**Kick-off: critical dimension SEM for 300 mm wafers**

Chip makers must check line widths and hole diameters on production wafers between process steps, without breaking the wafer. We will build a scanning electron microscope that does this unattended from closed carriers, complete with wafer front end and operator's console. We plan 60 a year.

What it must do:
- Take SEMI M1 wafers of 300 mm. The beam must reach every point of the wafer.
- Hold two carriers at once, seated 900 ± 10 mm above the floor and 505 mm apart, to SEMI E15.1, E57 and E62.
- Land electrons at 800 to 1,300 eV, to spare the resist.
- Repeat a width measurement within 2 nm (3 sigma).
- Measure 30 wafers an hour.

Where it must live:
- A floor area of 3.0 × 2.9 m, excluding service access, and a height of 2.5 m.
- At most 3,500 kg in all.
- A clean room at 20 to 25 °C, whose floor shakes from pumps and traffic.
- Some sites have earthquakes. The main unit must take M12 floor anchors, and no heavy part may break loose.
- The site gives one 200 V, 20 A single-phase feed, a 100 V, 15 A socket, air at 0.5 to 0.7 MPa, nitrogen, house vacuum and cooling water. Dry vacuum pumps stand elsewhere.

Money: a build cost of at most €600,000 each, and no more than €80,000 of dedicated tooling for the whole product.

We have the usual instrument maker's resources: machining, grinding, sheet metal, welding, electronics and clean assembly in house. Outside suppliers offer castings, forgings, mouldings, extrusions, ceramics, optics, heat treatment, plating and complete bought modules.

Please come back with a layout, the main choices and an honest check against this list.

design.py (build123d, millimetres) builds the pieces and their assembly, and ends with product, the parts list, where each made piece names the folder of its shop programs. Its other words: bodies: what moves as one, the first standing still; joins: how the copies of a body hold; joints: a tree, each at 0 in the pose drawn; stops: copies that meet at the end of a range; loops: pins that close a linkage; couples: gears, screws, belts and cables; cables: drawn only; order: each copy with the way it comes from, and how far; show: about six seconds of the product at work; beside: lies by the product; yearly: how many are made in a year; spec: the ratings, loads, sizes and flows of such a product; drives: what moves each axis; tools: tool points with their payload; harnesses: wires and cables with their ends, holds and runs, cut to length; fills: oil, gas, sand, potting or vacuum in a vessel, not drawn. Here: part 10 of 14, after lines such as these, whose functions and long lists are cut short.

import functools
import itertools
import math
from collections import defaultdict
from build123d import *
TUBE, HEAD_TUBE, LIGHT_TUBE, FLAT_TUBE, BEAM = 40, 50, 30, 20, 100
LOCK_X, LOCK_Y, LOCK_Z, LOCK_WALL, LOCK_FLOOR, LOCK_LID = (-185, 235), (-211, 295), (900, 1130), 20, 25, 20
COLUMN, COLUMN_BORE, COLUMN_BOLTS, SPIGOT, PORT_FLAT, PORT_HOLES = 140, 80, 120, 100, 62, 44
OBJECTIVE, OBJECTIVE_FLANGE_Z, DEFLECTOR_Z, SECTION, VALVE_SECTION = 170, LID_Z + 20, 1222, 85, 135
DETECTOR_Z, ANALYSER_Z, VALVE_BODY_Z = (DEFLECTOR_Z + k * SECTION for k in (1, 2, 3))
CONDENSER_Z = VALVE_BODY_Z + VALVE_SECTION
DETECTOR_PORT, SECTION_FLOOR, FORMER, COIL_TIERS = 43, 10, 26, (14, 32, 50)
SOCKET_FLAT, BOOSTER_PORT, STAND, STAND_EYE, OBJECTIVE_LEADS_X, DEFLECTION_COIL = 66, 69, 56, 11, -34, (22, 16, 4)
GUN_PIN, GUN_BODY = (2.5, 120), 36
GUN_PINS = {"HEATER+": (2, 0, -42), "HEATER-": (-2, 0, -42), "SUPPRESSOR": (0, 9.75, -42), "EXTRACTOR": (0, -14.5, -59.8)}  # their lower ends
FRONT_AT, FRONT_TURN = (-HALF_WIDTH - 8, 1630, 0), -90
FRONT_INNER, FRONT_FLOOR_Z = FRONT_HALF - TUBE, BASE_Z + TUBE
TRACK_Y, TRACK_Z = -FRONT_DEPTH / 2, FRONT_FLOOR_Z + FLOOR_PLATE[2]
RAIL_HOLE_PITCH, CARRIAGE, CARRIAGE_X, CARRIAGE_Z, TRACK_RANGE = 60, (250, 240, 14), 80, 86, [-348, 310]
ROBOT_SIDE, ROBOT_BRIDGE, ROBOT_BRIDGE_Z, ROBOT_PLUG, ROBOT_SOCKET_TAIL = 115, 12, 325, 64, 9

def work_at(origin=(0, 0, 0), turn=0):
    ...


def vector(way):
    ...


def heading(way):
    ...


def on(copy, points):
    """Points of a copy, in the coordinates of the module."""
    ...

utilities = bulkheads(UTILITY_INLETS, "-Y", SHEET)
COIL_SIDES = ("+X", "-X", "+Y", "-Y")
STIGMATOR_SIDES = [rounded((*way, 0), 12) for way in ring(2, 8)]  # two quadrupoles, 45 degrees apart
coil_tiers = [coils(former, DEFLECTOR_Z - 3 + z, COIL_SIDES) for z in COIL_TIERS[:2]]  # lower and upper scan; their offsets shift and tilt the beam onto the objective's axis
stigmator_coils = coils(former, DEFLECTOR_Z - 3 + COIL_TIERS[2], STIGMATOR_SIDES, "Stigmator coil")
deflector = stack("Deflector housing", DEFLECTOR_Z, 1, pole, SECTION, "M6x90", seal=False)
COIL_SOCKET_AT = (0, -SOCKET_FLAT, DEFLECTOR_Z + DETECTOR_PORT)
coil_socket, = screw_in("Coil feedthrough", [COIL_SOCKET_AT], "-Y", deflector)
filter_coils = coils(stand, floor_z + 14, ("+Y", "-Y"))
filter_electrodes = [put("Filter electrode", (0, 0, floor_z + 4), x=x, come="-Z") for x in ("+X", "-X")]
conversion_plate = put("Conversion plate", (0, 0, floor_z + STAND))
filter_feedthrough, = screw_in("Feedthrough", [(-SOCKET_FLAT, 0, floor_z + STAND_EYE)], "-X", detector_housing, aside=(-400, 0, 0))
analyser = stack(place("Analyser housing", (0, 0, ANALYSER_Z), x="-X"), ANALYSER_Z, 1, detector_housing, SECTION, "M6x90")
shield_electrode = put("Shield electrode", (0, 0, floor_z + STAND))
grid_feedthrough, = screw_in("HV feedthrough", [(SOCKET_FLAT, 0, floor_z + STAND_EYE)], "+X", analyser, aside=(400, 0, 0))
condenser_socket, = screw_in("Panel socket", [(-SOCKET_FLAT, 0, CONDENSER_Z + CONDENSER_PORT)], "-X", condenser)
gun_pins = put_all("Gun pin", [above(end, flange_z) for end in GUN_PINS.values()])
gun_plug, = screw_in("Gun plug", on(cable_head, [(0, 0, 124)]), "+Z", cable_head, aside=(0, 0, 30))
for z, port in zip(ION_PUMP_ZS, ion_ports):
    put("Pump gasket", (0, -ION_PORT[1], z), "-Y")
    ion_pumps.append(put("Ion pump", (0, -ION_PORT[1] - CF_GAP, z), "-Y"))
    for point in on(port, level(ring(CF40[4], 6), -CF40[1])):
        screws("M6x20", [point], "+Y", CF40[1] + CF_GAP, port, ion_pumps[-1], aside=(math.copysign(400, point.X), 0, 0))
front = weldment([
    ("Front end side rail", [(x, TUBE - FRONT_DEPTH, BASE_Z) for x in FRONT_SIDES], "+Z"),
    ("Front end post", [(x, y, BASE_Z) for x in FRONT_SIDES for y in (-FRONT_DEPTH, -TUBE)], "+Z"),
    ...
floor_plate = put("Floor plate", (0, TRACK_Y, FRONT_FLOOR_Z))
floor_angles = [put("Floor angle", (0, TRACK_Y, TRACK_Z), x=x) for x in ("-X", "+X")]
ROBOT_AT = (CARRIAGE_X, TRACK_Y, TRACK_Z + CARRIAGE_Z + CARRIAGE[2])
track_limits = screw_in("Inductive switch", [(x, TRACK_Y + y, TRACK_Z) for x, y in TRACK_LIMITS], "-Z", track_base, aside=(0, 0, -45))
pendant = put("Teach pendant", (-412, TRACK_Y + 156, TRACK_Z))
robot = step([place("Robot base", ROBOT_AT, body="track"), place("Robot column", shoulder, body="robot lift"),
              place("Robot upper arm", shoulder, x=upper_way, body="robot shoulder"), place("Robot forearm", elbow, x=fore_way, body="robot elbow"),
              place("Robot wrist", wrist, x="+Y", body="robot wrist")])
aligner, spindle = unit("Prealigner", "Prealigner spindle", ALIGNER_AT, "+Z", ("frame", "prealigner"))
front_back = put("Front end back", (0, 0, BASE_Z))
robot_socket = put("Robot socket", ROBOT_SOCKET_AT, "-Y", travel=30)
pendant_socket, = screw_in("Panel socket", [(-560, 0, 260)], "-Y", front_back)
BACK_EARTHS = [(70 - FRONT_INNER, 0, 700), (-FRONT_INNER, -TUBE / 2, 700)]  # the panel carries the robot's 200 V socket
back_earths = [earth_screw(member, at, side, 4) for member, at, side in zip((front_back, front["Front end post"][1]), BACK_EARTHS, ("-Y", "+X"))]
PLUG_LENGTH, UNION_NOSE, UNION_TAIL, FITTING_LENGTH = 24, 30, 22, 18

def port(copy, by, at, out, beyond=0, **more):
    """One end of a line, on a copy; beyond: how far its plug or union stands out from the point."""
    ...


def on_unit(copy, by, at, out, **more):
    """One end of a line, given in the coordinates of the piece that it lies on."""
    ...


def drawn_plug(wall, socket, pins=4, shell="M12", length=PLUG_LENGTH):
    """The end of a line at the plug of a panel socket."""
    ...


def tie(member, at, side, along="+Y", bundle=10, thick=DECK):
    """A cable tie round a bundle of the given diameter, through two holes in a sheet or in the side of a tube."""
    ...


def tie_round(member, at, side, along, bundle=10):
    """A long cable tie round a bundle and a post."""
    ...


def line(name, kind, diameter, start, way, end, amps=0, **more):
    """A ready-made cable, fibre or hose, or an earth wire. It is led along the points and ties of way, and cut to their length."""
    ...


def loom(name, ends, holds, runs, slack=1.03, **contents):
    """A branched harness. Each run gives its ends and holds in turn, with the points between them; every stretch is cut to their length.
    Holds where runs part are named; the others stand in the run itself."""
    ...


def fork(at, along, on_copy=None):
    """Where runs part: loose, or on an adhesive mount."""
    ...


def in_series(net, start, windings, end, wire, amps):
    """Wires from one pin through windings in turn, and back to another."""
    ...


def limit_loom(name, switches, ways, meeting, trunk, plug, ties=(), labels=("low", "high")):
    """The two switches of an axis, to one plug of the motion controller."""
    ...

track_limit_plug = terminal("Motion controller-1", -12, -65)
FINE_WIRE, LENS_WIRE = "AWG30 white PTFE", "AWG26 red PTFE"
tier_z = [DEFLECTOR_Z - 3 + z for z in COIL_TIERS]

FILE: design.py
COIL_FACE, COIL_LEAD, RING_RADIUS = FORMER / 2 + DEFLECTION_COIL[2], DEFLECTION_COIL[1] / 2 - 2, 30
coil_ends = {f"tier{tier}{side}": port(coil, "lead", vector(side) * COIL_FACE + (0, 0, z + COIL_LEAD), side, pitch=1.5)
             for tier, z in enumerate(tier_z[:2]) for coil, side in zip(coil_tiers[tier], COIL_SIDES)}
stigmator_ends = {f"stigmator{k}{fork_side}": port(coil, "lead", vector(side) * COIL_FACE + (0, 0, tier_z[2] + COIL_LEAD), side, pitch=1.5)
                  for k, (coil, side, fork_side) in enumerate(zip(stigmator_coils, STIGMATOR_SIDES, "+X +X +Y -X -X -Y -Y -Y".split()))}
coil_ends |= stigmator_ends
ring_z = tier_z[1] + COIL_LEAD
circuits = [("LOWER_X", ["tier0+X", "tier0-X"]), ("LOWER_Y", ["tier0+Y", "tier0-Y"]), ("UPPER_X", ["tier1+X", "tier1-X"]), ("UPPER_Y", ["tier1+Y", "tier1-Y"]),
            ("STIGMATOR_X", list(stigmator_ends)[::2]), ("STIGMATOR_Y", list(stigmator_ends)[1::2])]
loom("Deflector leads", {**coil_ends, "socket": port(coil_socket, "solder", *on(coil_socket, [(0, 2.5, -6)]), "+Y", pitch=0.6, fitted_in_place=True)},
     {side: fork(vector(side) * RING_RADIUS + (0, 0, ring_z), vector(side).cross(vector("+Z"))) for side in COIL_SIDES},
     [*([label, label[-2:]] for label in coil_ends),
      ["socket", (2, -38, COIL_SOCKET_AT[2] + 3), (20, -26, ring_z + 12), (32, -4, ring_z + 12), (27, 18, ring_z + 9), (13, 29, ring_z + 3), "+Y"],
      *([a, (vector(a) + vector(b)).normalized() * RING_RADIUS + (0, 0, ring_z), b] for a, b in (("-Y", "-X"), ("-Y", "+X"), ("+X", "+Y")))],
     1.15, wires=[wire for k, (net, windings) in enumerate(circuits) for wire in in_series(net, f"socket.{2 * k + 1}", windings, f"socket.{2 * k + 2}", FINE_WIRE, 0.3)],
     after=deflector)
loom("Objective leads",
     {"coil": port("Objective coil-1", "lead", (OBJECTIVE_LEADS_X, 0, OBJECTIVE_FLANGE_Z - 10), "+Z", pitch=1.5),
      "socket": port(coil_socket, "solder", *on(coil_socket, [(0, -3, -6)]), "+Y", pitch=1.5, fitted_in_place=True)},
     {},
     [["coil", (OBJECTIVE_LEADS_X, 0, DEFLECTOR_Z), (OBJECTIVE_LEADS_X, 4, DEFLECTOR_Z + 10), (-26, 24, DEFLECTOR_Z + 10), (0, 36, DEFLECTOR_Z + 7), (26, 25, DEFLECTOR_Z + 7),
       (36, 0, DEFLECTOR_Z + 8), (24, -27, DEFLECTOR_Z + 22), (3, -38, COIL_SOCKET_AT[2] - 4), "socket"]],
     wires=in_series("OBJECTIVE", "socket.13", ["coil"], "socket.14", LENS_WIRE, 1), after=deflector)
loom("Condenser leads",
     {"coil": port("Condenser coil-1", "lead", (30, 20, CONDENSER_Z + 58), "+Z", pitch=2),
      "socket": port(condenser_socket, "solder", *on(condenser_socket, [(0, 0, -6)]), "+X", pitch=2, fitted_in_place=True)},
     {}, [["coil", *((x, y, CONDENSER_Z + 61.5) for x, y in ((42, 4), (36, -26), (8, -44), (-26, -36), (-44, -10))), "socket"]], 1.1,
     wires=in_series("CONDENSER", "socket.1", ["coil"], "socket.2", LENS_WIRE, 0.8), after="Condenser coil-1")

eye_z, plate_z = DETECTOR_Z + SECTION_FLOOR + STAND_EYE, DETECTOR_Z + SECTION_FLOOR + STAND
loom("Filter leads",
     {"socket": port(filter_feedthrough, "solder", *on(filter_feedthrough, [(0, 0, -LOCK_FLOOR - 3)]), "+X", pitch=1.5, fitted_in_place=True),
      "far": port(filter_electrodes[0], "weld", (8.95, 0, eye_z), "+X"), "near": port(filter_electrodes[1], "weld", (-8.95, 0, eye_z), "-X"),
      "plate": port(conversion_plate, "weld", (-18, 0, plate_z), "-Z"),
      **{f"coil{side}": port(coil, "lead", vector(side) * COIL_FACE + (-8.5, 0, eye_z + 3), side, pitch=1.5) for coil, side in zip(filter_coils, ("+Y", "-Y"))}},
     {"fork": fork((-27, -3, eye_z + 3), "+X")},
     [["socket", (-33, 5, eye_z + 4), (-28, 20, eye_z + 22), (-33, 4, eye_z + 38), (-33, -12, eye_z + 22), "fork"], ["fork", "near"],
      ["fork", (-20, 0, eye_z + 12), "plate"], ["fork", (-22, 14, eye_z), (-14, 26, eye_z + 3), "coil+Y"], ["fork", (-22, -14, eye_z), (-14, -26, eye_z + 3), "coil-Y"],
      ["fork", (-24, -16, eye_z - 3), (0, -31, eye_z - 2), (24, -18, eye_z), (24, -2, eye_z), (15, 0, eye_z), "far"]],
     wires=[*in_series("FILTER_COIL", "socket.1", ["coil+Y", "coil-Y"], "socket.2", FINE_WIRE, 0.3),
            *([net, f"socket.{pin}", f"{end}.1", FINE_WIRE, 0.001] for pin, net, end in ((3, "FILTER+", "far"), (4, "FILTER-", "near"), (5, "CONVERTER", "plate")))],
     after=conversion_plate)
shield_z = ANALYSER_Z + SECTION_FLOOR + STAND + 1
loom("Shield electrode earth", {"shield": port(shield_electrode, "weld", (0, 13, shield_z), "+Y"), "wall": port(analyser, "weld", (0, COLUMN_BORE / 2, shield_z), "-Y")},
     {}, [["shield", "wall"]], wires=[["SHIELD", "shield.1", "wall.1", FINE_WIRE, 0.001]], after=grid_feedthrough)
for (net, (x, y, _)), pin, colour in zip(GUN_PINS.items(), gun_pins, ("red", "black", "white", "blue")):
    aside = Vector(x, y).normalized()
    top, = on(pin, [(0, 0, GUN_PIN[1])])
    tail = on(gun_plug, [(0, 0, -16)])[0] + aside * 4
    loom(f"Gun lead {colour}", {"pin": port(pin, "weld", top, "+Z"), "plug": port(gun_plug, "lead", tail, "-Z")}, {},
         [["pin", aside * 22 + (0, 0, top.Z + 12), aside * 22 + (0, 0, tail.Z - 12), "plug"]], 1.5,
         wires=[[net, "plug.1", "pin.1", f"AWG22 {colour} silicone", 2.4 if "HEATER" in net else 0.001]], after="@gun")

work_at(FRONT_AT, FRONT_TURN)
limit_loom("Track limit cables", track_limits, [[(-179, -383, 58), (-217, -300, 75)], [(502, -391, 58), (200, -350, 80), (-150, -330, 80), (-220, -290, 84)]],
           fork((-230, -230, FRONT_FLOOR_Z - 3.5), "+Y", floor_plate),
           [(-250, -170, 78), (-380, -115, 78), (-405, -70, 94), (-410, -38, 97), (-412, -18, 122), (-415, 20, 142), (-415, 90, 150), (-400, 480, 230), (-355, 800, 560)],
           track_limit_plug)
loom("Robot cable",
     {"plug": drawn_plug(front_back, robot_socket, 8, "M23", ROBOT_PLUG), "robot": port(robot[0], "mould", (CARRIAGE_X, TRACK_Y + ROBOT_SIDE, 680), "+Y"),
      "union": on_unit(utilities[3], "fitting", (0, 0, -UNION_TAIL), "-Z"), "vacuum": port(robot[0], "fitting", (CARRIAGE_X, TRACK_Y + ROBOT_SIDE, 705), "+Y")},
     {"wall": tie(front_back, (CARRIAGE_X, 0, ROBOT_AT[2] + ROBOT_BRIDGE_Z), "-Y", "-Z", 15),
      "bridge": tie_round(robot[0], *on(robot[0], [(0, ROBOT_SIDE + ROBOT_BRIDGE, ROBOT_BRIDGE_Z)]), "+Y", "+Z", 15)},
     [["plug", (80, -88, 697), (80, -114, 672), (80, -108, 630), (80, -45, 575), (80, -16, 530), "wall"],
      {"via": ["wall", (80, -14, 380), (80, -45, 285), (80, -118, 245), (80, -190, 285), (80, -222, 380), "bridge"], "cover": "grey spiral"},
      ["bridge", (80, -222, 555), (80, -196, 615), (80, -198, 655), (80, -224, 678), "robot"],
      ["bridge", (80, -220, 555), (80, -178, 620), (80, -182, 675), (80, -218, 704), "vacuum"],
      ["union", (1340, 420, 198), (1260, 385, 185), (1155, 360, 160), (850, 340, 125), (660, 255, 135), (450, 180, 150), (350, 100, 152), (315, 0, 152), (303, -24, 190),
       (300, -12, 245), *(tie(front_back, (300, 0, z), "-Y", "+Z", 6) for z in (290, 620)), (292, -4, 690), (255, -4, 738), tie(front_back, (200, 0, 750), "-Y", "-X", 6),
       (150, -5, 740), (118, -6, 690), (100, -8, 610), (83, -10, 560), "wall"]],
     1.015,
     cables=[{"kind": "grey 8x0.75 robot cable", "d": 9, "from": "plug", "to": "robot", "amps": 2}, {"kind": "yellow PU hose", "d": 6, "from": "union", "to": "vacuum"}])
line("Front end back earth", "4 mm2 green-yellow", 0, port(back_earths[0], "ring M4", BACK_EARTHS[0], "-Z", row=heading("-Y")),
     [(-540, -4, 660), (-550, -10, 632), (-574, -16, 622), (-598, -20, 632), (-606, -20, 660)], port(back_earths[1], "ring M4", BACK_EARTHS[1], "-Z", row=heading("+X")),
     after=back_earths[1])
line("Pendant cable", "grey 8x0.25 cable", 6, port(pendant, "mould", *on(pendant, [(-94, 0, 17)]), "-X"),
     [(-560, -200, 122), (-580, -140, 135), (-480, -100, 135), (-400, -120, 150), (-470, -170, 175), (-555, -130, 230)], drawn_plug(front_back, pendant_socket, 8), 0.2)
line("Pendant link", "grey 8x0.25 cable", 6, on_unit(pendant_socket, "mould", (0, 0, -6), "-Z"),
     [(-570, 70, 285), (-595, 235, 435), (-595, 340, 500), (-595, 425, 535), (-605, 595, 615), (-590, 730, 715), (-525, 835, 755), (-480, 875, 755)],
     on_unit("Motion controller-1", "M12 8", (70, 25, 90), "+Z"), 0.2)
line("Prealigner vacuum tube", "yellow PU hose", 6, on_unit(utilities[1], "fitting", (0, 0, -UNION_TAIL), "-Z"),
     [(1280, 470, 140), (1155, 400, 140), (1070, 375, 130), (850, 375, 115), (750, 350, 110), (640, 270, 110), (380, -4, 122), (323, -19, 96),
      tie(front["Front end rail"][2], (300, -TUBE / 2, FRONT_FLOOR_Z), "+Z", "-X", 6), (255, -22, 108), (190, -46, 138), (110, -70, 124),
      tie(floor_angles[1], (-100, -76, TRACK_Z + 4), "+Z", "-X", 6), (-460, -70, 134), (-545, -50, 290), (-598, -24, 400),
      tie(front["Front end post"][1], (-FRONT_INNER, -TUBE / 2, 470), "+X", "+Z", 6), (-602, -40, 540), (-602, -350, 880),
      tie(front["Front end side rail"][4], (-FRONT_INNER, -380, 980), "+X", "+Z", 6), (-604, -370, 1040), (-602, -300, 1075), (-600, -155, 1064), (-572, -106, 1052)],
     port(aligner, "fitting", *on(aligner, [(-40, 95, 45)]), "-X"))
